Hello,

We need a walking astronaut kitten for our range of battery floor toys, for children of three and up. It has a space helmet with a clear front, a backpack and four legs. When switched on it walks forward on a hard floor, moves its head, plays tunes and flashes lights in its ears and chest. We expect to sell 100,000 a year.

To fit our gift box it must stay within 210 mm long, 125 mm wide and 185 mm high, in any position that it can stop in. It should weigh no more than 450 g, so that a small child can carry it. It should cover at least 1.5 m a minute on fresh batteries.

It runs on ordinary AA cells (IEC R6, up to 14.5 mm across and 50.5 mm long) at 4.5 V, as the rest of our range does. It should draw 1.6 W on average and play for 3 hours on a set. The toy rules require that the cells can be reached only with a tool.

Our test house will drop it from 850 mm, pull an ear with 70 N and twist the head with 0.45 N m. Nothing may come off. Children also lean on such toys, so allow for 70 N pressing down on the backpack. They will hold a leg while it walks, and that must not damage the drive. Gaps round the moving legs should stay under 5 mm, so that no finger gets in.

The maker is a toy moulder who assembles by hand. He wants moulds that open in one direction, with side slides only where nothing else will do. His line has screwdrivers, soldering irons and small presses, but nobody who can adjust or program a toy.

Regards,
Product manager, toys

---

**What the toy has to withstand**

The brief sets two kinds of load. Walking is light work. If the cranks lift the whole toy, about 3.9 N, by a throw of 2 mm, that takes 0.008 N m. A paw that drags with 1 N adds about 0.01 N m through the leg's leverage. I allow 0.03 N m at the cranks. The child is the hard case. With 70 N on the middle of the backpack and three paws bearing, the one that stands alone on its side carries half, (70 + 4) / 2 = 37 N. A drop from 850 mm brings in about 3.3 J.

**Making rigid legs step**

Legs that only swing on a pivot scrub back and forth and go nowhere, unless each paw has a ratchet. A motor for each leg would need something to keep four of them in step. I use one motor and two crankshafts, 70 mm apart. Each leg is screwed to a carrier. The carrier's eye rides on a crank pin with 2 mm of throw, and its slot slides on a fixed post 14 mm above the shaft. The paw then moves in an oval, back along the floor and forward through the air. It lifts 4 mm and the leg swings 8.2° each way. A step is 4 mm of crank travel plus 53.4 mm × 0.284 rad of roll, which makes 19 mm, or 38 mm a turn. The pins on a shaft stand opposed and the rear shaft runs half a turn from the front one, so diagonal legs move together. The toy leans on a third paw at each step and doesn't have to balance.

A coupling rod between the shafts would stall at its dead centres, and a belt can jump. Gears of 40, 30, 40, 30 and 40 teeth at module 0.5 span exactly 70 mm and turn both shafts the same way.

**Motor, reduction and a held leg**

A size 130 motor gives 8,600 rpm free and 1.5 mN m stalled at 4.5 V. Laid across the body it would take 36.5 mm with its shaft and stand out of the gearbox, which is 27 mm wide. So it lies lengthwise and drives a crown gear. The stages are 8:32, 12:36, 12:36 and 12:40, which makes 120 to 1, or 72 rpm free. The stall torque at the cranks is 0.18 N m before losses and perhaps 0.12 N m after them. That is four times the working torque.

A held leg must not stall the motor or strip a tooth, so a sprung face clutch sits just ahead of the last stage. Behind the split to the two shafts it would let front and rear fall out of step. I estimate that it slips at 0.045 N m greased and 0.08 N m dry. Both lie above the working torque and below the stall, though on spent cells the stall falls to about 0.09 N m.

The hub of each crank gear is an 8 mm journal that runs in both gearbox walls. A 3 mm hexagonal steel shaft ties the cranks together. Under the leaning hand the crank pin sees 37 N × 1.5 mm on a 4 mm hollow section, about 9 MPa, which is little for acetal, as it yields near 60 MPa. The paw stands 21.7 mm outboard of that pin, and this makes a tilting moment of 0.8 N m. The carrier therefore has a rim 8.2 mm deep, which slides on the torso's wall and bears the overhang.

**A head that hangs over the front paws**

The head's centre lies at y = -33.5 and the front pads end near y = -30, so the rest of the toy must hold it back. Cells in the backpack would be easy to reach, but 69 g raised by 79 mm lifts the centre of mass by about 14 mm. I lay three AA cells side by side in the belly, midway between the shafts.

The neck leans forward 40°. The web of the left front crank is an eccentric with 2.1 mm of throw. It pushes a link against a lever 15 mm from the neck's axis, which turns the head 8° each way without a second motor. A twist of 0.45 N m puts 30 N on the lever's 3.6 mm pin. At 2.9 mm from its root that is 19 MPa, and ABS yields near 40 MPa. But the root is drawn sharp, which can nearly double the stress, so it needs a 0.5 mm fillet. Seen from the crank the twist is at most 30 N × 2.1 mm = 0.063 N m, so a greased clutch may give way first.

**Shells that open sideways**

At 100,000 a year every plastic piece is injection moulded. Torso, collar, helmet and legs split down the middle and draw sideways, so their windows, scoops and reliefs run along that draw. Walls are 1.3 to 1.4 mm on torso, helmet and legs, 1.2 mm on the backpack and 1.1 mm on the gearbox. Only the leg caps need slides, for their snap hooks.

Opaque shells are ABS. The visor, ears, chest lens and pod ends are clear PC. Gears, cranks, carriers and neck link are acetal, which runs well on steel and on ABS. The soles are TPE pads 8 mm wide. The post of the paw's screw passes through an eye in each pad, so it comes out only if the eye tears, which a pull test must rule out. One carrier, one crank and one pad each serve all four legs.

The ears are bonded by a tongue against a rib in the helmet. About 190 mm² of bond takes a straight 70 N pull at 0.4 MPa in shear. A pull forward or back also levers on the tongue, and I haven't worked that out yet.

**Electrics without adjustment**

The board's voice chip isn't drawn. It is to be bought programmed, so the line loads nothing. The five leads end in JST plugs that differ in series or pin count, so each fits only its own socket. The ear wires go up through the neck's 13.2 mm bore, within 2 mm of its axis, so the turning head hardly moves them. The motor's leads leave by notches that are open to the gearbox's split, so it goes in ready wired. A slide switch in the belly carries the full current, at most 1 A, and is bought for 1.5 A. Motor, speaker, lamps, switch, screws and gear pins are all bought.

**Putting it together and getting back in**

Pins, gears, crankshafts and motor go into the right gearbox half. Two jig pins through the case and the crank gears time front against rear, and the left half closes the box. Cranks, neck link, board and carriers follow from outside. Tray, gearbox, speaker, lens, head and backpack lie in the right torso half, the leads are plugged in, and the left half traps them all. Then come the collar, the legs and the caps that hide the leg screws. Twenty-four screws of one size, 2.3 × 8 mm, hold the shells, legs, gearbox and board. The battery door has two hooks and one captive screw.

**Check against the brief**

- Size: met. It is about 185 mm long with a rear paw fully back, 110 mm wide over the caps and 166 mm high with the head turned, against 210 × 125 × 185 mm. I aimed at 170 × 100 × 160 mm, so it has come out a little larger.
- Mass: met by estimate. I aimed at 345 g, but the pieces add up to about 395 g of the 450 g allowed, without the gaiters named below.
- Speed: to be tested. If the load costs a quarter of the free speed, 54 rpm × 38 mm gives 2 m a minute, less any slip of the paws.
- Head, tunes and lamps: the head turns, as asked. Tunes and flashing aren't shown until the chip is chosen.
- Supply: 4.5 V, met. The bay, 45.2 × 14.8 × 53.9 mm inside, takes three of the largest cells, 43.5 × 14.5 × 50.5 mm. The 1.6 W and the 3 hours are to be tested. They mean 0.36 A and 1.1 Ah, which alkaline AA cells should give.
- Cells reached only with a tool: met, by the door's screw.
- Drop, ear pull, head twist and leaning hand: to be tested. The two pins worked out above stay under half of yield, notches aside, but they aren't the whole load path. The carrier's rim, the torso's wall and the ear's root must be calculated too.
- Held leg: to be tested. The clutch depends on its grease, and a dry one slips at nearly twice the torque, close to the stall on spent cells. It needs a grease that lasts as long as the toy.
- Gaps under 5 mm: missed. Over the crown of each leg the gap stays under 5 mm. In front of and behind the leg the scoop is open, because the leg needs room to swing, and the gap there reaches about 15 mm at the ends of the swing. Only the clutch limits the pinch, at up to 0.08 N m / 2 mm = 40 N at the crank pin in mid swing, and more near the ends. This is the design's weakest point, and it needs a finger-probe test before tools are cut. Before then each leg needs a slack fabric gaiter that closes its scoop all round. The model still lacks these gaiters. It has to be worked out how their hems are held on torso and leg against a child's pull, and how much slack lets a leg swing without letting a finger push the cloth into the gap. All four together may add only 0.045 - 0.03 = 0.015 N m at the cranks, or a greased clutch slips as the toy walks. Fixed walls can't stay within 5 mm of it, since at the belly, 46 mm below the guide post, the leg travels 2 × 46 mm × tan 8.2° = 13 mm.
- One-way moulds: met, except for the two leg caps.
- Assembly without adjusting or programming: met. Jig pins set the timing.

design.py (build123d, millimetres) builds the pieces and their assembly, and ends with product, the parts list, where each made piece names the folder of its shop programs. Its other words: bodies: what moves as one, the first standing still; joins: how the copies of a body hold; joints: a tree, each at 0 in the pose drawn; holds_by: the pair that keeps a setting, or hand, or load; flexible: thin and springy; stops: copies that meet at the end of a range; loops: pins that close a linkage; couples: gears, screws, belts and cables; springs: their two ends; cables: drawn only; order: each copy with the way it comes from, and how far; show: about six seconds of the product at work; along: threaded on before the wire is fixed; yearly: how many are made in a year; spec: the ratings, loads, sizes and flows of such a product; turn: leaves its place by turning; drives: what moves each axis. Part 1 of 3:

FILE: design.py
"""Walking astronaut kitten: one motor, two crankshafts, four rigid legs, a turning head, lamps and tunes."""
import math
from bisect import bisect
from functools import cache
from itertools import accumulate

from build123d import *

# x is the kitten's left, y its tail, z up.

# ---- Mouldings and screws
WALL, LEG_WALL, THIN_WALL, PACK_WALL, RIB = 1.4, 1.3, 1.3, 1.2, 1.1
DRAFT, RIB_DRAFT, SHUT_OFF = 1, 0.6, 3
PAST = 2.5  # a sculpted skin runs this far past its parting plane
SCREW_D, SCREW_L, SCREW_HEAD = 2.3, 8, 4.4
PILOT, CLEARANCE, COUNTERBORE = 1.9, 2.6, 5.0
BOSS_D, TUBE_D, TUBE_FLOOR, BOSS_SPIGOT = 4.7, 7, 1.4, 1.0
# Where two walls meet, the inside radius is half the wall.
ROOT, SMALL_ROOT, RIB_EDGE = 0.5, 0.3, 0.3  # the fillets at the roots of ribs and posts, and on a rib's edges
GATE_RELIEF = 0.5  # room for a gate's stub on a hidden face

# ---- Walking gear
FRONT_Y, WHEELBASE, SHAFT_Z = -3, 70, 55
REAR_Y = FRONT_Y + WHEELBASE
THROW, GUIDE_RISE = 2, 14  # paws lift 4 and legs swing 8.2 degrees each way
GUIDE_Z, HUB_Z = SHAFT_Z + GUIDE_RISE, 47
CRANK_ANGLE, CAM_LEAD = -55, 70  # the left front crank as drawn, and how far its eccentric runs ahead of its pin
SHAFT_AF, SHAFT_L, HEX_GRIP = 3, 30.6, 0.06
JOURNAL_D, JOURNAL_X, CRANK_PIN_D, GUIDE_D, STANDOFF_D, PLAY = 8, 9.2, 4, 4, 5.6, 0.2
STUB_D, STUB_FLAT = 5.6, 2.35  # a crank's stub, and how far its flat lies from the axis
HUB_GATE = STUB_FLAT + 0.8  # the crank gear is gated on its hub's end, over that flat
TIMING_R, TIMING_D = 6.6, 1.6  # the holes for the jig pins that time the two crank gears
CRANK_X, CRANK_T, CAM_THROW = 13.8, 3, 2.1
CAM_D = JOURNAL_D + 2 * (CAM_THROW + PLAY)  # the eccentric covers the journal's end all round, and keeps the neck link's yoke off it
CARRIER_X, CARRIER_T, CARRIER_W, CARRIER_RIM = 17.1, 2.4, (16, 11.4), (3, 8.2)  # wide at the eye and at the top; the rim's width and depth
HUB_D, HUB_FLATS, HUB_END = 8, 6.4, 34
POST_END, GUIDE_BOSS_D = 24, 7.2

# ---- Gears: 8:32, 12:36, 12:36 and 12:40 make 120 to 1
MODULE, PRESSURE_ANGLE, THINNING = 0.5, 20, 0.06
MOTOR_TEETH, CROWN_TEETH, PINION_TEETH, WHEEL_TEETH, MAIN_TEETH, IDLER_TEETH = 8, 32, 12, 36, 40, 30
PINION_SHIFT, MOTOR_SHIFT = 0.3, 0.4
MESH_PULL = 0.08  # a pinion's pin stands this much closer, since the load pushes the wheels apart by their play
PIN_D, PIN_L, GEAR_BORE, GEAR_HUB = 2, 26, 2.15, 4.4
MAIN_X, MAIN_WEB, MAIN_HUB = (-11.3, -7.8), 1.2, (-11.3, -4)
CLUTCH_PINION_X, CLUTCH_FLANGE_X, CLUTCH_WHEEL_X = -11, (-7.2, -6.3), (-6.3, -4)
CLUTCH_D, CLUTCH_DOGS, DOG_H, DOG_FLANK, CLUTCH_HUB = 9, 4, 0.7, 60, 1.2
SECOND_X = (-6.7, -2.4, -0.2)  # pinion, then wheel
CROWN_X, CROWN_R, CROWN_H = (-2.7, 0.4, 1.75), (7.7, 8.8), 1.05  # pinion, then disc
# The clutch slips at 0.045 N m on the cranks when greased and at 0.08 when dry; on spent cells the motor stalls at 0.09.
SPRING_WIRE, SPRING_D, SPRING_COILS, SPRING_FREE, SPRING_FITTED = 0.4, 3.6, 4, 7.4, 5.5
CLUTCH_ANGLE, MOTOR_RISE = 130, 19.2

# ---- Gearbox and motor
BOX_X, BOX_WALL, BOX_SPLIT, BOX_CORNER = 13.5, 1.1, 4.5, 0.8
BOX_ARCH = [(1, 41.6, 3), (4, 44.2, 2), (8, 44.2, 2), (11, 41.6, 3)]  # it passes over the tab of the plus terminal
BOX_OUTLINE = [(-17.5, 41.6, 3.8), *BOX_ARCH, (81.9, 41.6, 3.8), (76.5, 86, 9), (40, 86.8, 20), (14, 90.5, 12), (-7, 76, 5), (-17.5, 57, 12)]
BOX_SCREWS = [(-13.7, 45.4), (77.6, 45.4), (5.5, 68.5), (41.4, 82.8)]
BOX_STOP = (8.8, 62, 86.3)  # where the torso bears on the gearbox's top when a hand leans on the backpack
PIN_SEAT_X = -14.5
MOTOR_D, MOTOR_FLATS, MOTOR_L, MOTOR_NOSE, MOTOR_TAIL, MOTOR_SHAFT = 20, 15, 25, (6, 1.6), (10, 2), (2, 9.5)  # size 130
MOTOR_GAP, MOTOR_PINION = 13.5, (3, 10.5)
MOTOR_TABS = (5.5, 27.5, 3.6)
BOARD_X, BOARD_AT, BOARD_SIZE, BOARD_T = 19.5, (32, 60), (38, 29), 1.2
BOARD_HOLES = [(-15, -10.5), (15, 10.5)]
# JST series: pitch, the housing beyond its end pins, behind and before the row, its wall, and the heights of socket and plug
SERIES = {"EH": (2.5, 2.5, 2.2, 1.6, 0.5, 6, 8.1), "PH": (2, 1.95, 2.8, 1.7, 0.6, 6, 8), "ZH": (1.5, 1.5, 2.2, 1.3, 0.5, 4.5, 5.6)}
WIRE_D, WIRE_BEND, PLUG_X, BESIDE_BOX, BESIDE_TRAY = 0.8, 2.7, 32, 15.3, 24.8
CLIP_Y, CLIP_D, CLIP_PITCH, LEAD_NOTCH, BEHIND_BOX = 60, 1.6, 2.7, (2, 11.2), 80.3  # a notch's width and the x of its end
# First pin, series, pins. No two are alike, so that each lead fits its own socket only.
SOCKETS = {"J1": (-8.5, -10.6, "EH", 2), "J2": (3.5, 10.2, "PH", 2), "J3": (7.4, -10.6, "ZH", 2), "J4": (-0.3, -10.6, "ZH", 3), "J5": (-9, 10.2, "PH", 4)}

# ---- Head and neck
HEAD_AT, NECK_TILT = (0, -33.5, 104), 40
HELMET_R, BEAD_R, BEAD_W = 47, 48, 4.6
OPENING_AT, OPENING_R, OPENING_DRAFT = (-68.5, 4), 57, 2  # from the head's centre
VISOR_R, VISOR_WALL, VISOR_TILT, VISOR_BASE = 45.45, 1.1, 15, 6
FACE_R, FACE_WALL, FACE_FLANGE = 42.7, 1, 1.3
FACE_KEY, FACE_FLAT = (1.5, FACE_R + 1), FACE_R + 0.9  # the flange's notch, by half width and floor, and its flat for the gates
HELMET_FLOOR, DECK, BEARING_TOP = -24.5, -27, -25.3  # along the neck from the head's centre
SPIGOT_D, NECK_PLAY, LEVER, NECK_ARM, NECK_PIN_D, NECK_PIN_END = 16, 0.3, (-28.65, -31.3), 15, 3.6, -36.5
LINK_T, LINK_RIM, LINK_GUIDE = 2.6, 2.9, (19, -49)
FLOOR_RIBS, DECK_RIBS = (7.6, 3, 12), (11.4, 1.5, 16)  # place across the neck, height at the seam, slope
HELMET_SCREWS = [(22, 30), (35.5, 9), (0.5, -22)]  # on the right side
DISC_D, DISC_ANGLE, DISC_SEAT = 21, 10, 47.3
EAR_Y, EAR_POST, EAR_TIP_PIN = 11, (36, 42), (40.3, 52.6)
EAR_TONGUE, EAR_LAMP = (20, 30, 16.5), (13.2, 34.6, 25)
# Rows of a sculpted half: both ends of a chord in the parting plane, the depth, and how full the section is at each end.
EAR = [(11, 37, 35, 6, 6, 2.4, 2.4), (18, 43.5, 43.5, 15, 6, 2.4, 2.4), (26, 50.8, 48.2, 31, 5.6, 2.4, 2.4),
       (33.5, 55.8, 48.2, 45, 4.6, 2.3, 2.3), (42.5, 57.3, 42.5, 57.3, -PAST, 2, 2)]
EAR_HOLLOW, EAR_HOLLOW_X = [(22.5, 39, 1.5), (41, 54.5, 3), (42.3, 21.5, 1.5)], 3.2

# ---- Torso
NECK_R, NECK_FULL, COLLAR_R, COLLAR_H, COLLAR_PLAY, BAND_ANGLES = 42.6, 2.14, 44.8, (-38, -23.2), 0.3, (19, 65)
COLLAR_SCREWS = [(-32, -33.3), (32, -33.3)]  # across and along the neck, on the right side
COLLAR_PAD = (-32.5, 6)  # where each half bears on the torso, and how wide
COLLAR_LIP_R = 1.5  # the fillet under its lip
BODY = [(-35.5, 35.5, 32, 97.5, 42, 2.3, 2.1), (-21, 24, 40, 93, 42, 2.9, 2.1), (2, 21.3, 48, 91.3, 42, 3.3, 2.2),
        (34, 21.3, 58, 90.5, 42.5, 3.3, 2.4), (69, 21.8, 75, 89, 42, 3.3, 2.6), (88, 32, 90.5, 79.5, 32, 2.8, 2.5), (98, 56, 98, 56, -PAST, 2, 2)]
BELLY_Z, BLEND, RECESS_BLEND = 22.8, 2, 1.5
RECESS_X, RECESS_DEPTH, HUB_WINDOW = 27, 20, 18
# y, z, radius at the floor and at the mouth. The gap over the crown of a leg stays under 5 through the stride.
RECESSES = [(-2, 45.7, 19.5, 26), (68.4, 41.1, 21, 25.5)]
TORSO_SCREWS = [(-15, 35), (76, 35), (84, 75)]  # on the right side
LENS_AT, LENS_TILT, LENS_R, LENS_SINK, LENS_FLANGE = (0, -34.5, 37), 42, 12, 4.6, (13.6, 1.2)
LENS_LIP = (-8, 0.8, 8)  # the rib before the flange: place across the lens, thickness, and the x at which it begins
LENS_FACETS = [(0, 1), (20, 6), (39, 11), (58, 15), (78, 17)]  # angle from the axis, count
SPEAKER_D, SPEAKER_RIM, SPEAKER_AT = 27, 2.2, (0, 88, 56)
SOUND_SLOTS = (7, 3.6)  # half length and pitch
HIP_LINE = [(73, 90), (68, 77), (61, 64)]
HOSE_R, HOSE_RIBS, HOSE_FLANK = 3.9, 13, 12
HOSE_PATH = [(35, 38.5, 74.6), (35, 45.5, 75), (32.8, 52, 77.8), (28.4, 56.3, 82), (24, 57.5, 86.2), (21.2, 57.5, 90.2)]
HOSE_PLATES = [([(36, 83, 1), (31, 69, 1.5), (35, 67.5, 1.5), (40.5, 82, 1)], 1.6),
               ([(37.2, 81, 0.8), (33.8, 70.5, 1), (37.3, 69.5, 1), (41.6, 80, 0.8)], 2.5),
               ([(38.5, 79.2, 0.6), (36.2, 72, 0.8), (39.6, 71, 0.8), (42.6, 78.2, 0.6)], 3.3)]

# ---- Backpack
PACK_AT, PACK_TILT = (0, 60, 111.2), -7
POD_X, POD_GROOVE = 17.5, 1
POD = [(-26, 10.4), (-18, 14), (-2, 16.2), (11, 15), (22, 12)]  # along, radius
POD_NOSE, POD_TAIL = (8.7, 7), (10.9, 9.5)  # radius, height
POD_FLANGE = 2.5  # how deep a cap's flange lies in the pod
FIN = [(13, -3, 11.5, 3.6), (18, -1, 7.6, 2.9), (21, 0.8, 4, 1.8), (22, 1.6, 1.2, 0.6)]  # height, along, half length, half width
FOOT, FOOT_Z, BRIDGE_TOP = (21, 12.5), -17.6, 5
PEDESTAL, PEDESTAL_Z = (23, 14.5), -17.8
HOOK = (10, 8)  # half width, place along the pack
PACK_SCREW_X = 7

# ---- Legs, with y from the crank pin
LEG_X, SOLE_Z, TOE_SPRING, WELT = 40, 3.6, 2, 1.6
PAW_SCREW, PAW_JOINT = (12.5, 10.7), 5.3  # from the crank pin toward the long end of the sole, and height; the two posts meet in the inner shell
# Rows: the chord; the depths of the outer and the inner shell; how full each is in front, and both behind. The paws toe out.
LEGS = {
    "front": dict(
        rows=[(-30, -0.5, 11.5, -2.5, 13.8, 13.2, 3.6, 2.3, 2.6), (-31.5, 9.5, 12, 6.5, 14.2, 13.6, 3.6, 2.3, 2.6),
              (-29, 16.5, 11.5, 11.5, 13.8, 13.2, 3.2, 2.3, 2.5), (-21.5, 20.7, 10.7, 15.5, 12.8, 12.4, 2.7, 2.3, 2.4),
              (-15.2, 23.7, 10, 19.5, 11.8, 11.3, 2.4, 2.3, 2.4), (-12.5, 29.5, 10.5, 26.5, 11.3, 10.8, 2.4, 2.3, 2.4),
              (-13, 38, 14.8, 36, 12.4, 10, 2.4, 2.4, 2.5), (-15.5, 50, 19.3, 48, 13.8, 10, 2.4, 2.4, 2.5),
              (-12, 61.3, 15, 60.3, 11.4, 8, 2.3, 2.3, 2.4), (1.5, 66.7, 1.5, 66.7, -PAST, -PAST, 2, 2, 2)],
        spring=-TOE_SPRING, cap=2.5, button=(2.5, 17.5), screw=(-PAW_SCREW[0], PAW_SCREW[1]), toes=(8, 13),
        cuff=[(-24, 30.2), (-24, 25.2), (-7, 18.4), (17, 16), (17, 21), (-7, 23.2)], toe_cap=[(-17.5, 2), (-19.5, 12.5), (-28, 20.5)]),
    "rear": dict(
        rows=[(-7.5, -2.5, 29, -0.5, 13.8, 13.2, 3.2, 2.7, 2.6), (-8.8, 8.5, 29.8, 8.5, 14.2, 13.6, 3.2, 2.7, 2.6),
              (-6, 15, 29.5, 13.5, 13.8, 13.2, 2.9, 2.5, 2.5), (0, 18.5, 29, 17.5, 12.9, 12.6, 2.6, 2.5, 2.4),
              (2.8, 22.4, 28.3, 22.5, 12, 11.6, 2.4, 2.4, 2.4), (-1.7, 26.5, 27.5, 28.3, 12.3, 11, 2.4, 2.4, 2.4),
              (-12, 31.3, 25.3, 36, 13, 10.3, 2.4, 2.4, 2.5), (-18, 42.5, 22, 47.5, 13.6, 10, 2.4, 2.4, 2.5),
              (-12, 56, 14.5, 57.5, 11.3, 8, 2.3, 2.3, 2.3), (0.5, 62.3, 0.5, 62.3, -PAST, -PAST, 2, 2, 2)],
        spring=TOE_SPRING, cap=-1.5, button=(20, 18), screw=PAW_SCREW, toes=(7, 12),
        cuff=[(-4, 23.4), (-4, 19.4), (10, 17.8), (34, 17), (34, 22), (10, 22.8)], toe_cap=[(6.5, 2), (4, 11.5), (-5, 18.5)]),
}
CUFF_RISE, TOE_RISE, TOE_GROOVE_X = 1, 0.5, 7.5
CAP_D, CAP_SEAT, CAP_RIM, CAP_CROWN, CAP_DIMPLE = 21, 10.3, 1.3, 4.4, (-5.5, 5, 2.5)
CAP_EYE, CAP_SLOT = 4.8, (-7.4, 5, 1.2)  # the radius of the shoulder cap's middle; height, length and width of the hip cap's slot
SNAP_R, SNAP_W, SNAP_T, SNAP_L, SNAP_BARB, SNAP_ANGLES = 9.1, 7, 1.3, 6.5, 0.55, (25, 65)  # lead-in and catch
BUTTON_D, BUTTON_SEAT, CHEVRON = 8.4, 12.4, (16.3, 26.2, 1.3)  # the mark above a rear ankle: y, z and half height
LEG_BOSS_D = 23
PAD_W, PAD_TREAD, PAD_NECK, PAD_LIP, PAD_EYE, PAD_ROCKER = 8, (-27, 7), (-23.5, 3.5), 1.2, (5, 8.6), 4.5  # for a front paw

# ---- Battery bay for three AA cells (IEC R6, 14.5 x 50.5 at most)
CELL_D, CELL_L, CELL_PITCH, CELL_Y, CELL_Z = 14.3, 50.3, 15, 32.5, 32
TRAY_Z, TRAY_T, TRAY_TOP, TRAY_X, TRAY_ENDS = 24.5, 1.3, 40.6, 24.1, (-8.5, 71.6)
TRAY_R = 1.5 * TRAY_T  # the bay's outside edges
TONGUE_X, TONGUE_REACH = (15, 7), 1.7  # the tongues that lie on the belly, in front and behind
BRACKET_PITCH, BRACKET_Z, BRACKET_REACH, BRACKET_H, BRACKET_SLOPE = 22, 25.6, 3.3, 6, 20  # two a side, which lie on the belly's slope
DOOR_T, DOOR_FRONT, DOOR_SCREW_Y, DOOR_HOOK_X, DOOR_SLIDE = 1.7, -1, 66, 16, 2.4
DOOR_RIB = (0.9, 51, 4)  # width, length and height of the ribs between the cells
NUT_AF, NUT_H, NUT_Z, NUT_BOSS, CLIP_POCKET = 5, 2, 30.4, 8.4, 5.4  # ISO 4032 M2.5
DOOR_SCREW_L, DOOR_SHANK, DOOR_HOLE = 10, 6.5, 2.9
CLIP_AT, CLIP_GROOVE, E_CLIP = 5.5, (1.9, 0.54), (4.5, 0.5)  # DIN 6799 1.9, and its groove
# The cell as drawn presses each leaf 1.1 and with 4.9 N; the shortest presses it 0.55, the longest 1.2.
STRIP_T, LEAF_ROOT, LEAF_W, LEAF_L, LEAF_GAP, LEAF_ANGLE, LEAF_R, LEAF_FREE = 0.3, 2.6, 5, 6.4, 1, 13, 2, 10
CONTACT_Z, CONTACT_H, RAIL_W, TAB_W, TAB_L, TAB_HOLE, TAB_BARB = 24.8, 14.5, 3, 2.4, (2, 3.9), 1, 0.3
SWITCH_Y, SWITCH_BODY, SWITCH_HOLES, SWITCH_TRAVEL = -4.3, (11, 5.8, 5), 15, 3

ADD, CUT, KEEP = Mode.ADD, Mode.SUBTRACT, Mode.INTERSECT


def tan(degrees):
    return math.tan(math.radians(degrees))


def polar(radius, degrees):
    return radius * math.cos(math.radians(degrees)), radius * math.sin(math.radians(degrees))


# ---- Frames and places that follow from the sizes
NECK_AXIS = Plane((0, 0, 0), z_dir=(0, *polar(1, 90 + NECK_TILT)), x_dir=(1, 0, 0))  # about the head's centre
NECK = Plane(HEAD_AT, x_dir=(1, 0, 0), z_dir=NECK_AXIS.z_dir)
VISOR = Plane((0, 0, 0), z_dir=(0, *polar(1, 180 - VISOR_TILT)), x_dir=(1, 0, 0))
DISC = Plane((0, 0, 0), z_dir=(*polar(1, DISC_ANGLE), 0), x_dir=(0, 0, 1)).offset(DISC_SEAT)
LENS = Plane(LENS_AT, x_dir=(1, 0, 0), z_dir=(0, *polar(1, 180 + LENS_TILT)))
LENS_BACK = -LENS_SINK - LENS_FLANGE[1] - 0.15
PACK = Location(PACK_AT, (PACK_TILT, 0, 0))


def on_neck(across, along):
    point = NECK.from_local_coords((0, across, along))
    return point.Y, point.Z


def neck_place(y, z):
    point = NECK.to_local_coords(Vector(0, y, z))
    return point.Y, point.Z


def centres(teeth, mate, shift=0):
    return MODULE * ((teeth + mate) / 2 + shift) - (MESH_PULL if shift else 0)


TORSO = [*((*on_neck(-NECK_R - 0.1, h), *on_neck(NECK_R + 0.1, h), NECK_R, NECK_FULL, NECK_FULL) for h in (-22, -31, -39)), *BODY]
FRONT_SHAFT, REAR_SHAFT, CENTRE_PIN = (FRONT_Y, SHAFT_Z), (REAR_Y, SHAFT_Z), (FRONT_Y + WHEELBASE / 2, SHAFT_Z)
IDLER_PINS = [(CENTRE_PIN[0] + way * centres(MAIN_TEETH, IDLER_TEETH), SHAFT_Z) for way in (-1, 1)]
CLUTCH_PIN = tuple(a + b for a, b in zip(CENTRE_PIN, polar(centres(MAIN_TEETH, PINION_TEETH, PINION_SHIFT), CLUTCH_ANGLE)))
CROWN_PIN = (CENTRE_PIN[0], SHAFT_Z + MOTOR_RISE)
STAGE = centres(WHEEL_TEETH, PINION_TEETH, PINION_SHIFT)


def bearing(start, end):
    return math.degrees(math.atan2(end[1] - start[1], end[0] - start[0]))


SECOND_PIN = tuple(a + b for a, b in zip(CLUTCH_PIN,
        polar(STAGE, bearing(CLUTCH_PIN, CROWN_PIN) + math.degrees(math.acos(math.dist(CLUTCH_PIN, CROWN_PIN) / 2 / STAGE)))))
BOARD = Plane((BOARD_X, *BOARD_AT), x_dir=(0, 1, 0), z_dir=(1, 0, 0))
BOARD_POSTS = [(BOARD_AT[0] + u, BOARD_AT[1] + v) for u, v in BOARD_HOLES]
MOTOR_AT = (BOX_SPLIT, CROWN_PIN[0] + MOTOR_GAP, CROWN_PIN[1])
MOTOR_LEADS = [(MOTOR_AT[1] + MOTOR_TABS[1] - 0.3, MOTOR_AT[2] + way * MOTOR_TABS[2]) for way in (1, -1)]
MOTOR_WIRE_Z = (MOTOR_LEADS[0][1], MOTOR_LEADS[0][1] - CLIP_PITCH)
CRANK_TURNS = {FRONT_SHAFT: CRANK_ANGLE, REAR_SHAFT: CRANK_ANGLE + 180}
TIMING_HOLES = [tuple(a + b for a, b in zip(at, polar(TIMING_R, turn))) for at, turn in CRANK_TURNS.items()]
SPRING_FOOT = CLUTCH_WHEEL_X[1] + CLUTCH_HUB
SPRING_SEAT = SPRING_FOOT + SPRING_FITTED
# Each gear pin: its place, where it begins, and the two faces between which its gears run
GEAR_PINS = [*((at, PIN_SEAT_X, MAIN_HUB[0] - PLAY, MAIN_HUB[1] + PLAY) for at in (*IDLER_PINS, CENTRE_PIN)),
             (SECOND_PIN, PIN_SEAT_X, SECOND_X[0] - PLAY, SECOND_X[2] + PLAY), (CROWN_PIN, PIN_SEAT_X, CROWN_X[0] - 0.05, CROWN_X[2] + 1.25),
             (CLUTCH_PIN, PIN_SEAT_X, CLUTCH_PINION_X, SPRING_SEAT)]
LINK_SHIFT = polar(CAM_THROW, CRANK_ANGLE + CAM_LEAD - NECK_TILT)[0]
TREAD_R = SHAFT_Z + polar(THROW, CRANK_ANGLE)[1]  # from a crank pin to the floor
HEAD_TURN = math.degrees(math.asin(LINK_SHIFT / NECK_ARM))
TRAY_CORNERS = [y + way * TRAY_X * tan(SHUT_OFF) for y, way in zip(TRAY_ENDS, (1, -1))]  # the bay's ends lean with the torso's mould
BRACKET_Y = [CELL_Y + way * BRACKET_PITCH / 2 for way in (-1, 1)]
LEAF_RISE = LEAF_R * (1 - polar(1, LEAF_ANGLE)[0]) + polar(LEAF_L, LEAF_ANGLE)[1] + STRIP_T
CONTACT_Y = CELL_L / 2 + LEAF_RISE  # from the cells' middle to a contact's back


# ---- Shapes that many pieces share

def outline(corners):
    """A face through corners (u, v) or (u, v, radius)."""
    face = Face(Wire.make_polygon([c[:2] for c in corners]))
    face = face if face.normal_at().Z > 0 else Face(Wire.make_polygon([c[:2] for c in corners[::-1]]))
    for u, v, radius in (c for c in corners if len(c) > 2):
        face = face.fillet_2d(radius, [face.vertices().sort_by_distance((u, v, 0))[0]])
    return face


def spun(plane, *steps):
    """A round shape about the plane's normal, through steps (height, diameter)."""
    with BuildPart() as p:
        with BuildSketch(Plane.YZ):
            add(outline([(0, steps[0][0]), *((d / 2, h) for h, d in steps), (0, steps[-1][0])]))
        revolve(axis=Axis.Z)
    return plane * p.solid()


def rod(at, *steps):
    """A round shape along x at (y, z), through steps (x, diameter)."""
    return spun(Plane((0, *at), x_dir=(0, 1, 0), z_dir=(1, 0, 0)), *steps)


def drafted(d, start, end, draft=RIB_DRAFT):
    """The two steps of a boss or bore that is d across at its start and widens toward its end."""
    return (start, d), (end, d + 2 * abs(end - start) * tan(draft))


def block(x0, x1, y0, y1, z0, z1):
    with BuildPart() as p:
        with Locations(((x0 + x1) / 2, (y0 + y1) / 2, (z0 + z1) / 2)):
            Box(abs(x1 - x0), abs(y1 - y0), abs(z1 - z0))
    return p.solid()


def prism(corners, start, end, draft=RIB_DRAFT, plane=Plane.YZ, grow=0):
    """An outline in the plane, carried from start to end; it widens by the draft on its way."""
    with BuildPart() as p:
        for at, wider in ((start, grow), (end, grow + abs(end - start) * tan(draft))):
            with BuildSketch(plane.offset(at)):
                add(outline(corners))
                if wider:
                    offset(amount=wider, kind=Kind.INTERSECTION)
        loft(ruled=True)
    return p.solid()


def hexagon(across_flats):
    return [polar(across_flats / 2 / polar(1, 30)[0], 60 * k) for k in range(6)]


def oblong(u0, u1, v0, v1, *radius):
    return [(u0, v0, *radius), (u1, v0, *radius), (u1, v1, *radius), (u0, v1, *radius)]


def beneath(plane, draft):
    """All that lies under a plane which holds the x axis; toward +x its face falls by the draft."""
    with BuildPart() as p:
        with BuildSketch(Plane.XZ.offset(-150)):
            add(outline([(-20, 20 * tan(draft)), (80, -80 * tan(draft)), (80, -200), (-20, -200)]))
        extrude(amount=300)
    return plane * p.solid()


def ball(radius, at=(0, 0, 0)):
    """A sphere with its seam on the far side of the parting plane."""
    return Solid.make_sphere(radius, Plane(at, x_dir=(-1, 0, 0), z_dir=(0, *polar(1, 170))))


def other_hand(part):
    with BuildPart() as p:
        add(part.mirror(Plane.YZ))
    return p.part


def row_at(rows, share):
    """The row that lies at a share of the way along a smooth curve through all rows; the last row is the tip."""
    beyond = [*rows[-2][2:4], *rows[-2][:2], -rows[-2][4] - 2 * PAST, *rows[-2][5:]]
    rows = [[2 * a - b for a, b in zip(*rows[:2])], *rows, beyond]
    steps = [math.dist(a[:4], b[:4]) for a, b in zip(rows, rows[1:])]
    run = [0, *accumulate(steps[1:-1])]
    k = min(max(bisect(run, share * run[-1]), 1), len(run) - 1)
    t, (g, h, i) = (share * run[-1] - run[k - 1]) / steps[k], steps[k - 1:k + 2]
    row = []
    for a, b, c, d in zip(*rows[k - 1:k + 3]):
        p, q = ((b - a) / g * h + (c - b) / h * g) / (g + h), ((c - b) / h * i + (d - c) / i * h) / (h + i)
        row.append((1 + 2 * t) * (1 - t) ** 2 * b + t * (1 - t) ** 2 * h * p + t * t * (3 - 2 * t) * c + t * t * (t - 1) * h * q)
    return row


def arch(row, count=14):
    """Points at even steps over one section, a superellipse whose sides lean in for draft."""
    y0, z0, y1, z1, depth, full0, full1 = row
    fine = []
    for k in range(121):
        (c, s), n = polar(1, 1.5 * k), full0 if k < 60 else full1
        r = (abs(c) ** n + abs(s) ** n) ** (-1 / n)
        across = (1 - r * c * (1 - 0.05 * r * s)) / 2
        fine.append(Vector((depth + PAST) * r * s - PAST, y0 + (y1 - y0) * across, z0 + (z1 - z0) * across))
    run = [0, *accumulate((b - a).length for a, b in zip(fine, fine[1:]))]
    spots = [(bisect(run, s := run[-1] * k / count) - 1, s) for k in range(1, count)]
    return [fine[0], *(fine[i] + (fine[i + 1] - fine[i]) * ((s - run[i]) / (run[i + 1] - run[i])) for i, s in spots), fine[-1]]


@cache
def skin(rows, inset=0, count=26):
    """The lofted surface of a half shell on the +x side, or the surface that lies an inset within it."""
    if inset:
        face = skin(rows)
        way = inset if face.normal_at(0.5, 0.5).X < 0 else -inset
        grid = [[face.position_at(u / 14, v / count) + way * face.normal_at(u / 14, v / count) for u in range(15)] for v in range(count + 1)]
    else:
        grid = [arch(row_at(rows, 0.992 * k / count)) for k in range(count + 1)]
    return Shell.make_loft([Wire([Edge.make_spline(points, parameters=list(range(15)))]) for points in grid]).faces()[0]


def pillow(rows, inset, limit):
    """The solid under a skin, within a limit that shuts its open end. With an inset it reaches past the parting plane."""
    room = limit.intersect(block(-0.4 * max(inset, 0), 70, -150, 150, -150, 200)).solids()[0]
    return min(room.split(skin(tuple(rows), inset), keep=Keep.ALL), key=lambda s: s.volume)


def meet(face, start, way):
    """Where a line first meets a skin, and the skin's outward normal there."""
    point, normal = face.find_intersection_points(Axis(start, way))[0]
    return point, normal if normal.X > 0 else -normal


def screw_tube(at, joint, top):
    """The tube in which a screw's head lies, from just past the joint up to the wall, and its stepped bore."""
    tube = rod(at, *drafted(TUBE_D, joint - BOSS_SPIGOT, top))
    bore = rod(at, (joint - BOSS_SPIGOT - 1, BOSS_D + 0.4), (joint, BOSS_D + 0.15), (joint, CLEARANCE),
               (joint + TUBE_FLOOR, CLEARANCE), *drafted(COUNTERBORE, joint + TUBE_FLOOR, top + 1))
    return tube, bore


def pilot_hole(at, mouth, end):
    """The hole that a screw cuts into, with a lead-in."""
    way = math.copysign(1, end - mouth)
    return rod(at, (mouth - 0.1 * way, PILOT + 0.7), *drafted(PILOT, mouth + 0.35 * way, end, -RIB_DRAFT))


def screw_boss(at, joint, top, depth):
    return rod(at, *drafted(BOSS_D, joint, top)), pilot_hole(at, joint, joint + depth)


def roots(shell, axis=Axis.X, start=0, end=60):
    """The edges in which the last ribs or posts meet a shell's wall; those beyond its parting are left out."""
    return shell.edges(Select.NEW).filter_by_position(axis, start, end)


def edges_at(shell, axis, level):
    """The edges that lie flat at one level."""
    return shell.edges().filter_by_position(axis, level - 0.01, level + 0.01)


def rim_of(shell, at):
    """Where the flat wall that lies nearest to a point meets the rest of a half shell."""
    return shell.faces().filter_by(GeomType.PLANE).sort_by_distance(at)[0].edges().filter_by_position(Axis.X, 1, 60)


def neck_ribs(floor, way, across, height, slope, *edge_radius):
    """Two ribs on a flat floor, which carry a pull on the head from the neck out to the round wall."""
    side = Plane(floor.origin, x_dir=floor.y_dir, z_dir=(1, 0, 0))
    with BuildPart() as p:
        for u in (-across, across):
            for x in (-1, 48):
                half = 0.4 + (x + 1) * tan(RIB_DRAFT)
                with BuildSketch(side.offset(x)):
                    add(outline(oblong(u - half, u + half, -2 * way, way * (height + x * tan(slope)), *edge_radius)))
            loft(ruled=True)
    return p.solids()


# ---- Torso

def torso_skin(inset=0):
    return skin(tuple(TORSO), inset)


def pedestal(inset=0):
    wide, long = PEDESTAL[0] - inset, PEDESTAL[1] - inset
    plan = [(-8, -long - 0.8), (wide, -long, 6.5 - inset), (wide, long, 6.5 - inset), (-8, long + 0.8)]
    stand = prism(plan, PEDESTAL_Z + 1, PEDESTAL_Z - 20, 5, Plane.XY).intersect(beneath(Plane.XY.offset(PEDESTAL_Z - inset), DRAFT)).solids()[0]
    return PACK * stand.intersect(block(-0.4 * inset, 60, -50, 50, -60, 0)).solids()[0]


def recess(y, z, floor, mouth, inset=0):
    """The scoop in which a leg swings, open toward the floor."""
    def edge(x, r):
        return Plane.YZ.offset(x) * Wire([Edge.make_three_point_arc((y - r, z), (y, z + r), (y + r, z)),
                                          *Wire.make_polygon([(y + r, z), (y + r, 5), (y - r, 5), (y - r, z)], close=False).edges()])
    scoop = Solid.make_loft([edge(RECESS_X - inset, floor + inset * 0.72), edge(RECESS_X + RECESS_DEPTH, mouth + inset * 1.05)], ruled=True)
    return scoop.fillet(2.5 + inset, scoop.faces().sort_by(Axis.X)[0].edges().group_by(Axis.Z)[1:][0] + scoop.faces()
                        .sort_by(Axis.X)[0].edges().filter_by(GeomType.LINE, reverse=True))


@cache
def torso_form(inset=0):
    with BuildPart() as p:
        add(pillow(TORSO, inset, beneath(NECK.offset(DECK - inset), DRAFT)))
        add(pedestal(inset))
        if inset <= 0:
            fillet(p.edges(Select.NEW).filter_by(GeomType.BSPLINE).filter_by(lambda e: e.center().X > 1), BLEND + inset)
    return p.part


@cache
def torso_body(inset=0):
    with BuildPart() as p:
        add(torso_form(inset))
        add([recess(*r, inset) for r in RECESSES], mode=CUT)
        fillet(p.edges(Select.NEW), inset / 2 or RECESS_BLEND)
        add(beneath(Plane.XY.offset(BELLY_Z + inset), -DRAFT), mode=CUT)
    return p.part


def torso_joint(at):
    """How far to the left of the middle the two parts of a screw post meet, and how deep the left wall lies there."""
    wall = min(point.X for point, _ in torso_body(WALL).find_intersection_points(Axis((1, *at), (1, 0, 0))) if point.X > 1)
    return round(wall - 15), wall


def torso_openings():
    # What opens across the parting: the bores of neck and lens, the battery bay, the pack's slot and the speaker's slots
    return [spun(NECK, (DECK - WALL - 1, SPIGOT_D + NECK_PLAY), (BEARING_TOP + 8, SPIGOT_D + NECK_PLAY)),
            spun(LENS, (-LENS_SINK, 2 * LENS_R + 0.3), (8, 2 * LENS_R + 0.3)),
            prism(oblong(TRAY_CORNERS[0] - 0.1, TRAY_CORNERS[1] + 0.1, 15, 29), TRAY_X + 0.3, -1, SHUT_OFF),
            prism(oblong(TRAY_ENDS[1] - 1, TRAY_ENDS[1] + TONGUE_REACH + 0.2, TRAY_Z - 0.1, TRAY_Z + 4), TONGUE_X[1] + 0.2, -1),
            PACK * prism(oblong(-HOOK[1] - 0.1, HOOK[1] + 0.1, PEDESTAL_Z - 3, PEDESTAL_Z + 3), HOOK[0] + 0.3, -1, SHUT_OFF),
            *(prism(oblong(SPEAKER_AT[1] + 5, SPEAKER_AT[1] + 13, z - 0.6, z + 0.6), SOUND_SLOTS[0], -1, SHUT_OFF)
              for z in (SPEAKER_AT[2] + k * SOUND_SLOTS[1] for k in (-1, 0, 1)))]


def hose(inset=0):
    """The ribbed hose on the flank, whose sides run with the mould's pull; with an inset, the hollow behind it."""
    spine = Edge.make_spline(HOSE_PATH)

    def section(t, r):
        at, way = spine @ t, spine % t
        side, foot = Vector(0, -way.Z, way.Y).normalized(), at - Vector(HOSE_FLANK, 0, 0)
        (out, wide), root = polar(r, 85), r + HOSE_FLANK * tan(SHUT_OFF)
        a, b = (at + Vector(out, 0, 0) + side * wide * k for k in (1, -1))
        return Wire([Edge.make_three_point_arc(a, at + Vector(r, 0, 0), b), *Wire.make_polygon([b, foot - side * root, foot + side * root, a], close=False).edges()])

    ribs = [((k + share) / HOSE_RIBS, HOSE_R - dip) for k in range(HOSE_RIBS) for share, dip in ((0, 0.35), (0.33, 0), (0.67, 0))]
    stations = [(k / 8, HOSE_R - 0.2 - inset) for k in range(8)] if inset else [*ribs, (1, HOSE_R - 1.5)]
    return Solid.make_loft([section(*station) for station in stations], ruled=True)


def hose_plates():
    """The three stepped plates in which the hose ends."""
    return [prism(corners, 43, 27, SHUT_OFF, grow=-0.3).intersect(Pos(rise, 0) * torso_form()).solids()[0] for corners, rise in HOSE_PLATES]


def collar_joint(at):
    """How far to the left of the middle the two parts of a collar's screw post meet, and how deep the collar lies there."""
    wall = math.sqrt((NECK_R + COLLAR_PLAY) ** 2 - at[0] ** 2)
    return round(wall - 15), wall


def collar_holes(screw_side):
    """The holes by which the collar's posts pass through the neck."""
    return [rod(on_neck(*at), (wall - 10, d), (wall + 8, d)) for at in COLLAR_SCREWS for joint, wall in [collar_joint(at)]
            for root, long in [(TUBE_D, wall + joint + 4) if screw_side else (BOSS_D, wall - joint + 3)]
            for d in [root + 2 * long * tan(RIB_DRAFT) + PLAY]]


@cache
def torso_room():
    """The hollow of either half, less the ribs and posts that both have."""
    lens_side = Plane(LENS.origin, x_dir=LENS.y_dir, z_dir=(1, 0, 0))
    lip_at, lip_t, lip_x = LENS_LIP
    with BuildPart() as room:
        add(torso_body(WALL))
        fillet(rim_of(room, (20, *on_neck(0, DECK - WALL))) + rim_of(room, (PACK * Pos(10, 0, PEDESTAL_Z - WALL)).position), WALL / 2)
        add([rod((y, GUIDE_Z), *drafted(GUIDE_BOSS_D, CARRIER_X + CARRIER_T + 0.3, 48)) for y in (FRONT_Y, REAR_Y)], mode=CUT)  # take the gearbox's posts
        fillet(roots(room), SMALL_ROOT)
        # Two ribs stiffen the deck, two hold the tray down, two carry the speaker, one backs the lens and grips its lamp, and one lies before its flange.
        add([*neck_ribs(NECK.offset(DECK - WALL), -1, *DECK_RIBS, RIB_EDGE),
             *(prism(oblong(y - RIB / 2, y + RIB / 2, TRAY_TOP + 0.3, TRAY_TOP + 4), TRAY_X - 5, 48) for y in (CELL_Y - 3.8, CELL_Y + 3.8)),
             *(prism(oblong(SPEAKER_AT[1] - 2.2, 110, z - RIB / 2, z + RIB / 2, RIB_EDGE), -2, 40) for z in (SPEAKER_AT[2] - 9, SPEAKER_AT[2] + 9)),
             prism(oblong(-4.5, 4.5, LENS_BACK - 3.3, LENS_BACK - 0.15, RIB_EDGE), -2, 30, plane=lens_side),
             prism(oblong(lip_at - lip_t / 2, lip_at + lip_t / 2, 0.15 - LENS_SINK, LENS_SINK, RIB_EDGE), lip_x, 30, plane=lens_side)], mode=CUT)
        fillet(roots(room), ROOT)
    return room.part


def torso_half(screw_side):
    stop_x, stop_y, box_top = BOX_STOP
    stop_z = box_top + PLAY - (stop_x + (BOX_SPLIT if screw_side else -BOX_SPLIT)) * tan(DRAFT)
    posts = [screw_tube(at, -joint, 48) if screw_side else screw_boss(at, joint, 48, wall - joint - 1)
             for at in TORSO_SCREWS for joint, wall in [torso_joint(at)]]
    with BuildPart() as room:  # all inner features
        add(torso_room())
        add([*(post for post, _ in posts), prism(oblong(stop_y - RIB / 2, stop_y + RIB / 2, stop_z, stop_z + 12), stop_x, 40)], mode=CUT)
        fillet(roots(room), ROOT)
        add(hose(WALL))
        # Draft behind the slots
        add(prism(oblong(SPEAKER_AT[1], SPEAKER_AT[1] + 7.85, SPEAKER_AT[2] - SOUND_SLOTS[1], SPEAKER_AT[2]), SOUND_SLOTS[0], -0.5))
    with BuildPart() as p:
        add(torso_body())
        add(collar_holes(screw_side), mode=CUT)
        fillet(roots(p), ROOT)  # clears the fillets of the collar's posts
        add([*hose_plates(), hose()])
        add(spun(NECK, (DECK - 1, SPIGOT_D + 4.6), (BEARING_TOP, SPIGOT_D + 3.6)).intersect(block(0, 50, -80, 50, 0, 150)).solids())
        add(room.part, mode=CUT)
        if screw_side:
            add([tube.intersect(block(-40, 0, -80, 120, 0, 150)).solids()[0] for tube, _ in posts])
        windows = [rod((y, HUB_Z), *drafted(HUB_WINDOW, RECESS_X - 3, RECESS_X + 1, 0)) for y in (FRONT_Y, REAR_Y)]
        guide_bores = [rod((y, GUIDE_Z), (CARRIER_X + CARRIER_T, GUIDE_D + 1.3), (CARRIER_X + CARRIER_T + 0.7, GUIDE_D + 0.15),
                           (POST_END + 0.1, GUIDE_D + 0.15), (POST_END + 0.1, 2.8), (torso_joint((y, GUIDE_Z - 1.3))[1], 2.5))
                       for y in (FRONT_Y, REAR_Y)]
        speaker_seat = spun(Plane(SPEAKER_AT, z_dir=(0, 1, 0), x_dir=(1, 0, 0)), (-0.1, SPEAKER_D + 0.3), (SPEAKER_RIM + 0.1, SPEAKER_D + 0.3))
        lens_seat = spun(LENS, (LENS_BACK - 4, 4.2), (LENS_BACK - 2.3, 4.2), (LENS_BACK - 2.3, 6), (LENS_BACK - 1.1, 6), (LENS_BACK - 1.1, 5.15),
                         (LENS_BACK, 5.15), (LENS_BACK, 2 * LENS_FLANGE[0] + 0.3), (-LENS_SINK + 0.1, 2 * LENS_FLANGE[0] + 0.3))
        add([*torso_openings(), *(bore for _, bore in posts), *windows, *guide_bores, speaker_seat, lens_seat], mode=CUT)
        line = [Edge.make_three_point_arc(*((20, y + side, z) for y, z in HIP_LINE)) for side in (-0.4, 0.4)]
        groove = Solid.extrude(Face(Wire([*line, *(Edge.make_line(line[0] @ t, line[1] @ t) for t in (0, 1))])), (30, 0, 0))
        add(groove.cut(pillow(TORSO, 0.4, beneath(NECK.offset(DECK), 0)), pedestal(-0.3)), mode=CUT)
    return p.part


def make_torso_left():
    return torso_half(False)


def make_torso_right():
    return other_hand(torso_half(True))


def collar_section():
    low, high = COLLAR_H
    inside = NECK_R + COLLAR_PLAY
    with BuildSketch(Plane.YZ) as section:
        with BuildLine():
            Spline((inside, low), (COLLAR_R - 0.5, low + 0.8), (COLLAR_R, low + 3),
                   (COLLAR_R, DECK - 2), (COLLAR_R - 0.8, high - 2), (NECK_R, high))
            Polyline((NECK_R, high), (NECK_R - 0.7, high - 0.3), (NECK_R - 1.3, high - 1.9), (inside, DECK + 0.1), (inside, low))
        make_face()
        fillet(section.vertices().sort_by_distance((inside, DECK, 0))[0], COLLAR_LIP_R)
    return section.sketch


def collar_half(screw_side):
    """About the head's centre, with z along the neck. Its two posts pass through the torso, so that the screws draw collar and neck shut."""
    (low, high), (start, end), (pad_at, pad_d) = COLLAR_H, BAND_ANGLES, COLLAR_PAD
    band = outline([(COLLAR_R - 1, low + 0.6), (COLLAR_R + 0.9, low + 1.1, 0.6), (COLLAR_R + 0.9, high - 4, 0.8), (COLLAR_R - 1.6, high - 2.3)])
    posts = [screw_tube(at, -joint, 48) if screw_side else screw_boss(at, joint, 48, wall - joint - 1)
             for at in COLLAR_SCREWS for joint, wall in [collar_joint(at)]]
    within = spun(Plane.XY, (low, 2 * NECK_R + 1.4), (high, 2 * NECK_R + 1.4))
    with BuildPart() as raised:  # the band on the cheek, which runs out toward the throat along the mould's pull
        revolve(Plane((0, 0, 0), x_dir=(0, -1, 0), z_dir=(-1, 0, 0)) * band, Axis.Z, end)
        split(bisect_by=Plane((*polar(COLLAR_R, start - 90), 0), z_dir=(*polar(1, 90 + SHUT_OFF), 0)))
    with BuildPart() as p:
        revolve(collar_section(), Axis.Z, -180)
        add(raised.part)
        add([post.intersect(within).solids()[0] for post, _ in posts])
        fillet(roots(p), ROOT)
        add(rod((0, pad_at), (meet(torso_skin(), (0, *on_neck(0, pad_at)), (1, 0, 0))[0].X, pad_d), (NECK_R + 1, pad_d + 1)))
        add([bore for _, bore in posts], mode=CUT)
        if screw_side:  # round the screws' seats
            fillet(edges_at(p, Axis.X, TUBE_FLOOR - collar_joint(COLLAR_SCREWS[0])[0]).group_by(SortBy.RADIUS)[-1], SMALL_ROOT)
    return p.part


def make_collar_left():
    return collar_half(False)


def make_collar_right():
    return other_hand(collar_half(True))


def make_chest_lens():
    flange, thick = LENS_FLANGE
    with BuildPart() as p:
        add(spun(Plane.XY, (-LENS_SINK, 2 * LENS_R), (LENS_R + 1, 2 * LENS_R - 0.6)))
        for ring, (angle, count) in enumerate(LENS_FACETS):
            for k in range(count):
                split(bisect_by=Plane(Rot(0, 0, 360 * (k + ring / 2) / count) * Rot(0, angle, 0)).offset(LENS_R - 0.4), keep=Keep.BOTTOM)
        add(spun(Plane.XY, (-LENS_SINK - thick, 2 * flange), (-LENS_SINK, 2 * flange)))
        inner = LENS_R - 0.4 - THIN_WALL
        with BuildSketch(Plane.XZ):
            with BuildLine():
                CenterArc((0, 0), inner, 3, 87)
                Polyline((0, inner), (0, -LENS_SINK - thick), (inner + 0.3, -LENS_SINK - thick), polar(inner, 3))
            make_face()
        revolve(axis=Axis.Z, mode=CUT)
    return p.part


# ---- Head, about its centre

def opening(grow=0, draft=OPENING_DRAFT):
    return rod(OPENING_AT, (-5, 2 * (OPENING_R + grow - 5 * tan(draft))), (55, 2 * (OPENING_R + grow + 55 * tan(draft))))


def helmet_body(inset=0):
    with BuildPart() as p:
        add(ball(HELMET_R - inset))
        add([beneath(NECK_AXIS.offset(HELMET_FLOOR + inset), -DRAFT), block(-60, -0.4 * inset, -60, 60, -60, 60)], mode=CUT)
    return p.part


def helmet_joint(at):
    wall = math.sqrt((HELMET_R - WALL) ** 2 - math.hypot(*at) ** 2)
    return round(wall / 2), wall


def neck_bore():
    return spun(NECK_AXIS, (LEVER[1] - 8, SPIGOT_D - 2 * WALL), (HELMET_FLOOR + 4, SPIGOT_D - 2 * WALL))

def helmet_half(screw_side):
    half, inner = block(0, 60, -60, 60, -60, 60), HELMET_R - WALL
    posts = [screw_tube(at, -joint, 48) if screw_side else screw_boss(at, joint, 48, wall - joint - 1.5)
             for at in HELMET_SCREWS for joint, wall in [helmet_joint(at)]]
    seat = VISOR_BASE - FACE_FLANGE - 0.1
    low, high, deep = EAR_TONGUE
    with BuildPart() as bead:
        add(ball(BEAD_R))
        add(half, mode=KEEP)
        add(opening(BEAD_W + 2 * tan(OPENING_DRAFT) * 22, -OPENING_DRAFT), mode=KEEP)
        add(ball(HELMET_R - 0.8), mode=CUT)
    with BuildPart() as room:  # all inner features
        add(helmet_body(WALL))
        fillet(rim_of(room, NECK_AXIS.from_local_coords((20, 0, HELMET_FLOOR + WALL))), WALL / 2)
        add(spun(DISC, (-5, DISC_D - 1.2), (-0.2, DISC_D - 3.6)))
        fillet(rim_of(room, DISC.origin), WALL / 2)
        add([*(post for post, _ in posts), *neck_ribs(NECK_AXIS.offset(HELMET_FLOOR + WALL), 1, *FLOOR_RIBS),
             prism(oblong(EAR_Y - 3, EAR_Y - 1.7, low, high), deep + 1, 48),  # the ear's tongue is bonded to it
             rod(EAR_LAMP[:2], *drafted(6.2, EAR_LAMP[2] - 4, 48))], mode=CUT)
        fillet(roots(room), ROOT)
        # Backs the face's flange
        add(spun(VISOR, (seat - 1.9, 2 * HELMET_R), (seat + 0.1, 2 * HELMET_R))
            .cut(spun(VISOR, (seat - 2, 2 * inner + 0.2), (seat - 1.4, 2 * inner - 4.4),
                      (seat - 0.35, 2 * inner - 4.4), (seat + 0.2, 2 * inner + 0.2))), mode=CUT)
        if not screw_side:  # clocks the face
            add(VISOR * block(FACE_KEY[1] + 0.2, HELMET_R, 0.1 - FACE_KEY[0], FACE_KEY[0] - 0.1, seat - 0.5, VISOR_BASE - 0.1), mode=CUT)
    with BuildPart() as p:
        add(helmet_body())
        add(bead.part)
        add(DISC.offset(-4) * button(DISC_D + 4.6, 5.4, 6.1, DISC_ANGLE + 5))
        thrust, flange = SPIGOT_D + 4, SPIGOT_D + 4.6
        add(spun(NECK_AXIS, (LEVER[1], SPIGOT_D - 3), (LEVER[1] + 0.25, flange - 0.6), (LEVER[0] - 0.15, flange), (LEVER[0], SPIGOT_D),
                 (BEARING_TOP + 0.1, SPIGOT_D), (BEARING_TOP + 0.25, thrust), (HELMET_FLOOR + 1, thrust)).intersect(half).solids())
        add(room.part, mode=CUT)
        if screw_side:
            add([tube.intersect(block(-40, 0, -60, 60, -60, 60)).solids()[0] for tube, _ in posts])
        else:  # the lever whose pin the neck link pushes
            add(NECK_AXIS * prism(oblong(LEVER[1] - 0.1, LEVER[0] - 0.2, -4.5, 4.5), SPIGOT_D / 2 - 0.5,
                                  NECK_ARM + NECK_PIN_D / 2 + 0.2, -RIB_DRAFT, Plane((0, 0, 0), x_dir=(0, 0, 1), z_dir=(1, 0, 0))))
            add(NECK_AXIS * Pos(NECK_ARM, 0)
                * spun(Plane.XY, (NECK_PIN_END, NECK_PIN_D - 0.8), (NECK_PIN_END + 0.5, NECK_PIN_D), (LEVER[1] + 0.5, NECK_PIN_D)))
        add(opening(), mode=CUT)
        rim = [e for e in p.edges()
               if all(abs((e @ t).length - BEAD_R) < 0.01 and math.dist(((e @ t).Y, (e @ t).Z), OPENING_AT) < OPENING_R + 2 for t in (0, 0.5, 1))]
        fillet(rim, 1.4)
        add([neck_bore(), *(bore for _, bore in posts)], mode=CUT)
        add([prism(oblong(way * DISC_D / 4, way * DISC_D, -0.4, 0.4), 1, 3, DISC_ANGLE + 5, DISC) for way in (1, -1)], mode=CUT)  # the disc's two slits
        add(block(deep, 50, EAR_Y - 1.6, EAR_Y + 0.1, low - 0.1, high + 0.1), mode=CUT)
        add(rod(EAR_LAMP[:2], (EAR_LAMP[2] - 5, 4), (EAR_LAMP[2], 4), (EAR_LAMP[2], 3.1), (40, 3.3)), mode=CUT)
    return p.part


def make_helmet_left():
    return helmet_half(False)


def make_helmet_right():
    return other_hand(helmet_half(True))


def dome(radius, base):
    """A ball's cap, from a base plane above its centre."""
    with BuildPart() as p:
        with BuildSketch(Plane.XZ):
            with BuildLine():
                rim = (math.sqrt(radius ** 2 - base ** 2), base)
                RadiusArc((0, radius), rim, radius)
                Polyline(rim, (0, base), (0, radius))
            make_face()
        revolve(axis=Axis.Z)
    return p.part


def make_visor():
    with BuildPart() as p:
        add(dome(VISOR_R, VISOR_BASE))
        add(dome(VISOR_R - VISOR_WALL, VISOR_BASE - 1), mode=CUT)
    return p.part


def make_face_dome():
    """The plain dome behind the visor, which takes the printed face."""
    base = VISOR_BASE - FACE_FLANGE
    with BuildPart() as p:
        add(dome(FACE_R, base))
        add(spun(Plane.XY, (base, 2 * VISOR_R - 0.6), (VISOR_BASE - 0.05, 2 * VISOR_R - 0.8)))
        fillet(edges_at(p, Axis.Z, VISOR_BASE - 0.05).sort_by(SortBy.RADIUS)[0], FACE_WALL / 2)
        add([dome(FACE_R - FACE_WALL, base - 1), block(FACE_KEY[1], HELMET_R, -FACE_KEY[0], FACE_KEY[0], 0, 10)], mode=CUT)
        split(bisect_by=Plane.XZ.offset(FACE_FLAT), keep=Keep.BOTTOM)
    return p.part


def button(d, rim, crown, draft=SHUT_OFF):
    """A round button on z = 0: a drafted rim and a domed top."""
    with BuildPart() as p:
        with BuildSketch(Plane.XZ):
            with BuildLine():
                top = (d / 2 - rim * tan(draft), rim)
                Polyline((0, crown), (0, 0), (d / 2, 0), top)
                TangentArc((0, crown), top, tangent=(1, 0))
            make_face()
        revolve(axis=Axis.Z)
    return p.part


def ear_body(inset=0):
    """A half ear with its depth along x; y runs outward from the head's middle."""
    y0, z0, y1, z1 = row_at(EAR, 0.06)[:4]
    return pillow(EAR, inset, prism([(2 * y0 - y1, 2 * z0 - z1), (2 * y1 - y0, 2 * z1 - z0), (90, 90)], -5, 20, 0))


@cache
def make_ear_front_left():
    low, high, deep = EAR_TONGUE
    head = (EAR_Y, 0, 0)
    with BuildPart() as room:
        add(ear_body(THIN_WALL))
        add([ball(HELMET_R + 0.1 + THIN_WALL, head).rotate(Axis(head, (0, 0, 1)), 90), prism(EAR_HOLLOW, EAR_HOLLOW_X - THIN_WALL, 8, 25, grow=0.8)],
            mode=CUT)
        add([rod(EAR_POST, *drafted(5, -2, 6, 2)), rod(EAR_TIP_PIN, *drafted(3.4, -2, 6, 2))], mode=CUT)
    with BuildPart() as p:
        add(ear_body())
        add([ball(HELMET_R + 0.1, head).rotate(Axis(head, (0, 0, 1)), 90), prism(EAR_HOLLOW, EAR_HOLLOW_X, 8, 25)], mode=CUT)
        reach = [math.sqrt((HELMET_R + 0.8) ** 2 - (EAR_Y - 0.7) ** 2 - z * z) for z in (low, (low + high) / 2, high)]
        # Tongue
        add(prism([(deep + 1.2, low), (reach[0], low), (reach[1], (low + high) / 2), (reach[2], high),
                   (deep + 1.2, high), (deep + 0.2, high - 1), (deep + 0.2, low + 1)], 0, 1.5, 0))
        add(room.part, mode=CUT)
        add([rod(EAR_POST, (-0.1, 3.2), (0.3, 2.5), (2, 2.5)), rod(EAR_TIP_PIN, (-0.1, 1.6), (1.5, 1.6))], mode=CUT)
    return p.part


@cache
def make_ear_back_right():
    with BuildPart() as room:
        add(ear_body(THIN_WALL))
        add([rod(EAR_POST, *drafted(3.6, 0, 8, 2)), rod(EAR_TIP_PIN, *drafted(2.4, 0, 8, 2))], mode=CUT)
    with BuildPart() as p:
        add(ear_body())
        add([room.part, ball(HELMET_R + PLAY, (-EAR_Y, 0, 0))], mode=CUT)
        add([rod(EAR_POST, (-1.8, 2), (-1.5, 2.4), (0.5, 2.4)), rod(EAR_TIP_PIN, (-1.3, 1.2), (-1, 1.5), (0.5, 1.5))])
    return p.part


def make_ear_front_right():
    return other_hand(make_ear_front_left())


def make_ear_back_left():
    return other_hand(make_ear_back_right())


# ---- Backpack: twin pods, split level with their axes

def pod(inset=0):
    """One pod about y. With an inset it is the room, with a groove at each end for the clear cap's flange."""
    (nose, nose_r), (tail, tail_r) = POD[0], POD[-1]
    with BuildPart() as p:
        with BuildSketch():
            with BuildLine():
                if inset:
                    ends = [[(0, at - way), (r + 0.1, at - way), (r + 0.1, at + 1.3 * way), (r + 1.1, at + 1.4 * way),
                             (r + 1.1, at + 2.6 * way), (r - 0.4, at + 2.7 * way), (r - 0.4, at + 3.7 * way), (flare - inset, at + 4 * way)]
                            for at, r, way, flare in ((nose, POD_NOSE[0], 1, nose_r + 1.9), (tail, POD_TAIL[0], -1, tail_r + 1.4))]
                    Spline(ends[0][-1], *((r - inset, along) for along, r in POD[1:-1]), ends[1][-1])
                    Polyline(*ends[0][::-1], *ends[1])
                else:
                    Spline(*((r, along) for along, r in POD))
                    Polyline((nose_r, nose), (nose_r - 0.6, nose - 0.4), (0, nose - 0.8), (0, tail + 0.8), (tail_r - 0.6, tail + 0.4), (tail_r, tail))
            make_face()
            if not inset:
                with Locations((POD[2][1] + 0.2, POD_GROOVE)):
                    RegularPolygon(0.8, 4, mode=CUT)
        revolve(axis=Axis.Y)
    return p.part


def pods(inset=0, seam=90):
    return [Pos(x, 0) * Rot(0, seam, 0) * pod(inset) for x in (-POD_X, POD_X)]


def fins(inset=0):
    rows = [(h - inset * (k + 0.5) / 2.5, along, a - 1.4 * inset, b - inset) for k, (h, along, a, b) in enumerate(FIN[:2 if inset else None])]
    fin = Solid.make_loft([Wire([Edge.make_ellipse(a, b, Plane((0, along, h), x_dir=(0, 1, 0), z_dir=(0, 0, 1)))]) for h, along, a, b in rows])
    return [Pos(x, 0) * fin for x in (-POD_X, POD_X)]


def bridge(height, half_width, inset=0):
    wide, long = half_width - inset, FOOT[1] - inset
    floor = height - math.copysign(inset, height)
    with BuildPart() as p:
        add(prism(oblong(-wide, wide, -long, long, 5.5 - inset), floor, -math.copysign(1 + inset, height), 1.5, Plane.XY))
        if inset:
            fillet(edges_at(p, Axis.Z, floor), inset / 2)
    return p.solid()


PACK_POSTS = [Pos(x, 0) * Rot(0, -90, 0) for x in (-PACK_SCREW_X, PACK_SCREW_X)]


def pack_rib(start, end):
    # It ties the pods to the screw posts
    return prism(oblong(-POD_X - 7, POD_X + 7, -0.45, 0.45), start, end, plane=Plane.XY)


def make_pack_top():
    posts = [[place * part for part in screw_boss((0, 0), 0, 14, 8.5)] for place in PACK_POSTS]
    with BuildPart() as room:
        add([*pods(PACK_WALL), bridge(BRIDGE_TOP, POD_X, PACK_WALL), *fins(PACK_WALL)])
        add([*(post for post, _ in posts), pack_rib(BOSS_SPIGOT + PLAY, 22)], mode=CUT)
        fillet(roots(room, Axis.Z, BOSS_SPIGOT + 0.5, 22), ROOT)
    with BuildPart() as p:
        add([*pods(), bridge(BRIDGE_TOP, POD_X), *fins()])
        split(bisect_by=Plane.XY)
        add([room.part, *(hole for _, hole in posts)], mode=CUT)
    return p.part


def hook_windows():
    return [Rot(0, 0, turn) * block(-HOOK[0] + 2, HOOK[0] - 2, HOOK[1] - 0.2, HOOK[1] + 2.2, PEDESTAL_Z - WALL - 0.3, FOOT_Z + 3)
            for turn in (0, 180)]


def make_pack_bottom():
    posts = [[place * Rot(0, 180, 0) * part for part in screw_tube((0, 0), 0, -FOOT_Z - 0.5)] for place in PACK_POSTS]
    wide, at = HOOK
    ledge = PEDESTAL_Z - WALL - 0.3
    with BuildPart() as room:
        add([*pods(PACK_WALL, -90), bridge(FOOT_Z, FOOT[0], PACK_WALL)])
        add([*(tube for tube, _ in posts), pack_rib(-2, FOOT_Z)], mode=CUT)
        fillet(roots(room, Axis.Z, FOOT_Z, -2.5), ROOT)
    with BuildPart() as p:
        add([*pods(0, -90), bridge(FOOT_Z, FOOT[0])])
        split(bisect_by=Plane.XY, keep=Keep.BOTTOM)
        add(room.part, mode=CUT)
        add([tube.intersect(block(-30, 30, -30, 30, 0, 5)).solids()[0] for tube, _ in posts])
        for turn in (0, 180):  # hooks under the pedestal's top
            add([Rot(0, 0, turn) * prism(oblong(-wide + 0.1, wide - 0.1, at - LEG_WALL, at - 0.1), ledge - 1.3, FOOT_Z + 0.5, 1.3, Plane.XY),
                 Rot(0, 0, turn) * block(-wide + 2.2, wide - 2.2, at - 0.5, at + 2, ledge - 1.3, ledge)])
        add([*hook_windows(), *(bore for _, bore in posts)], mode=CUT)
    return p.part
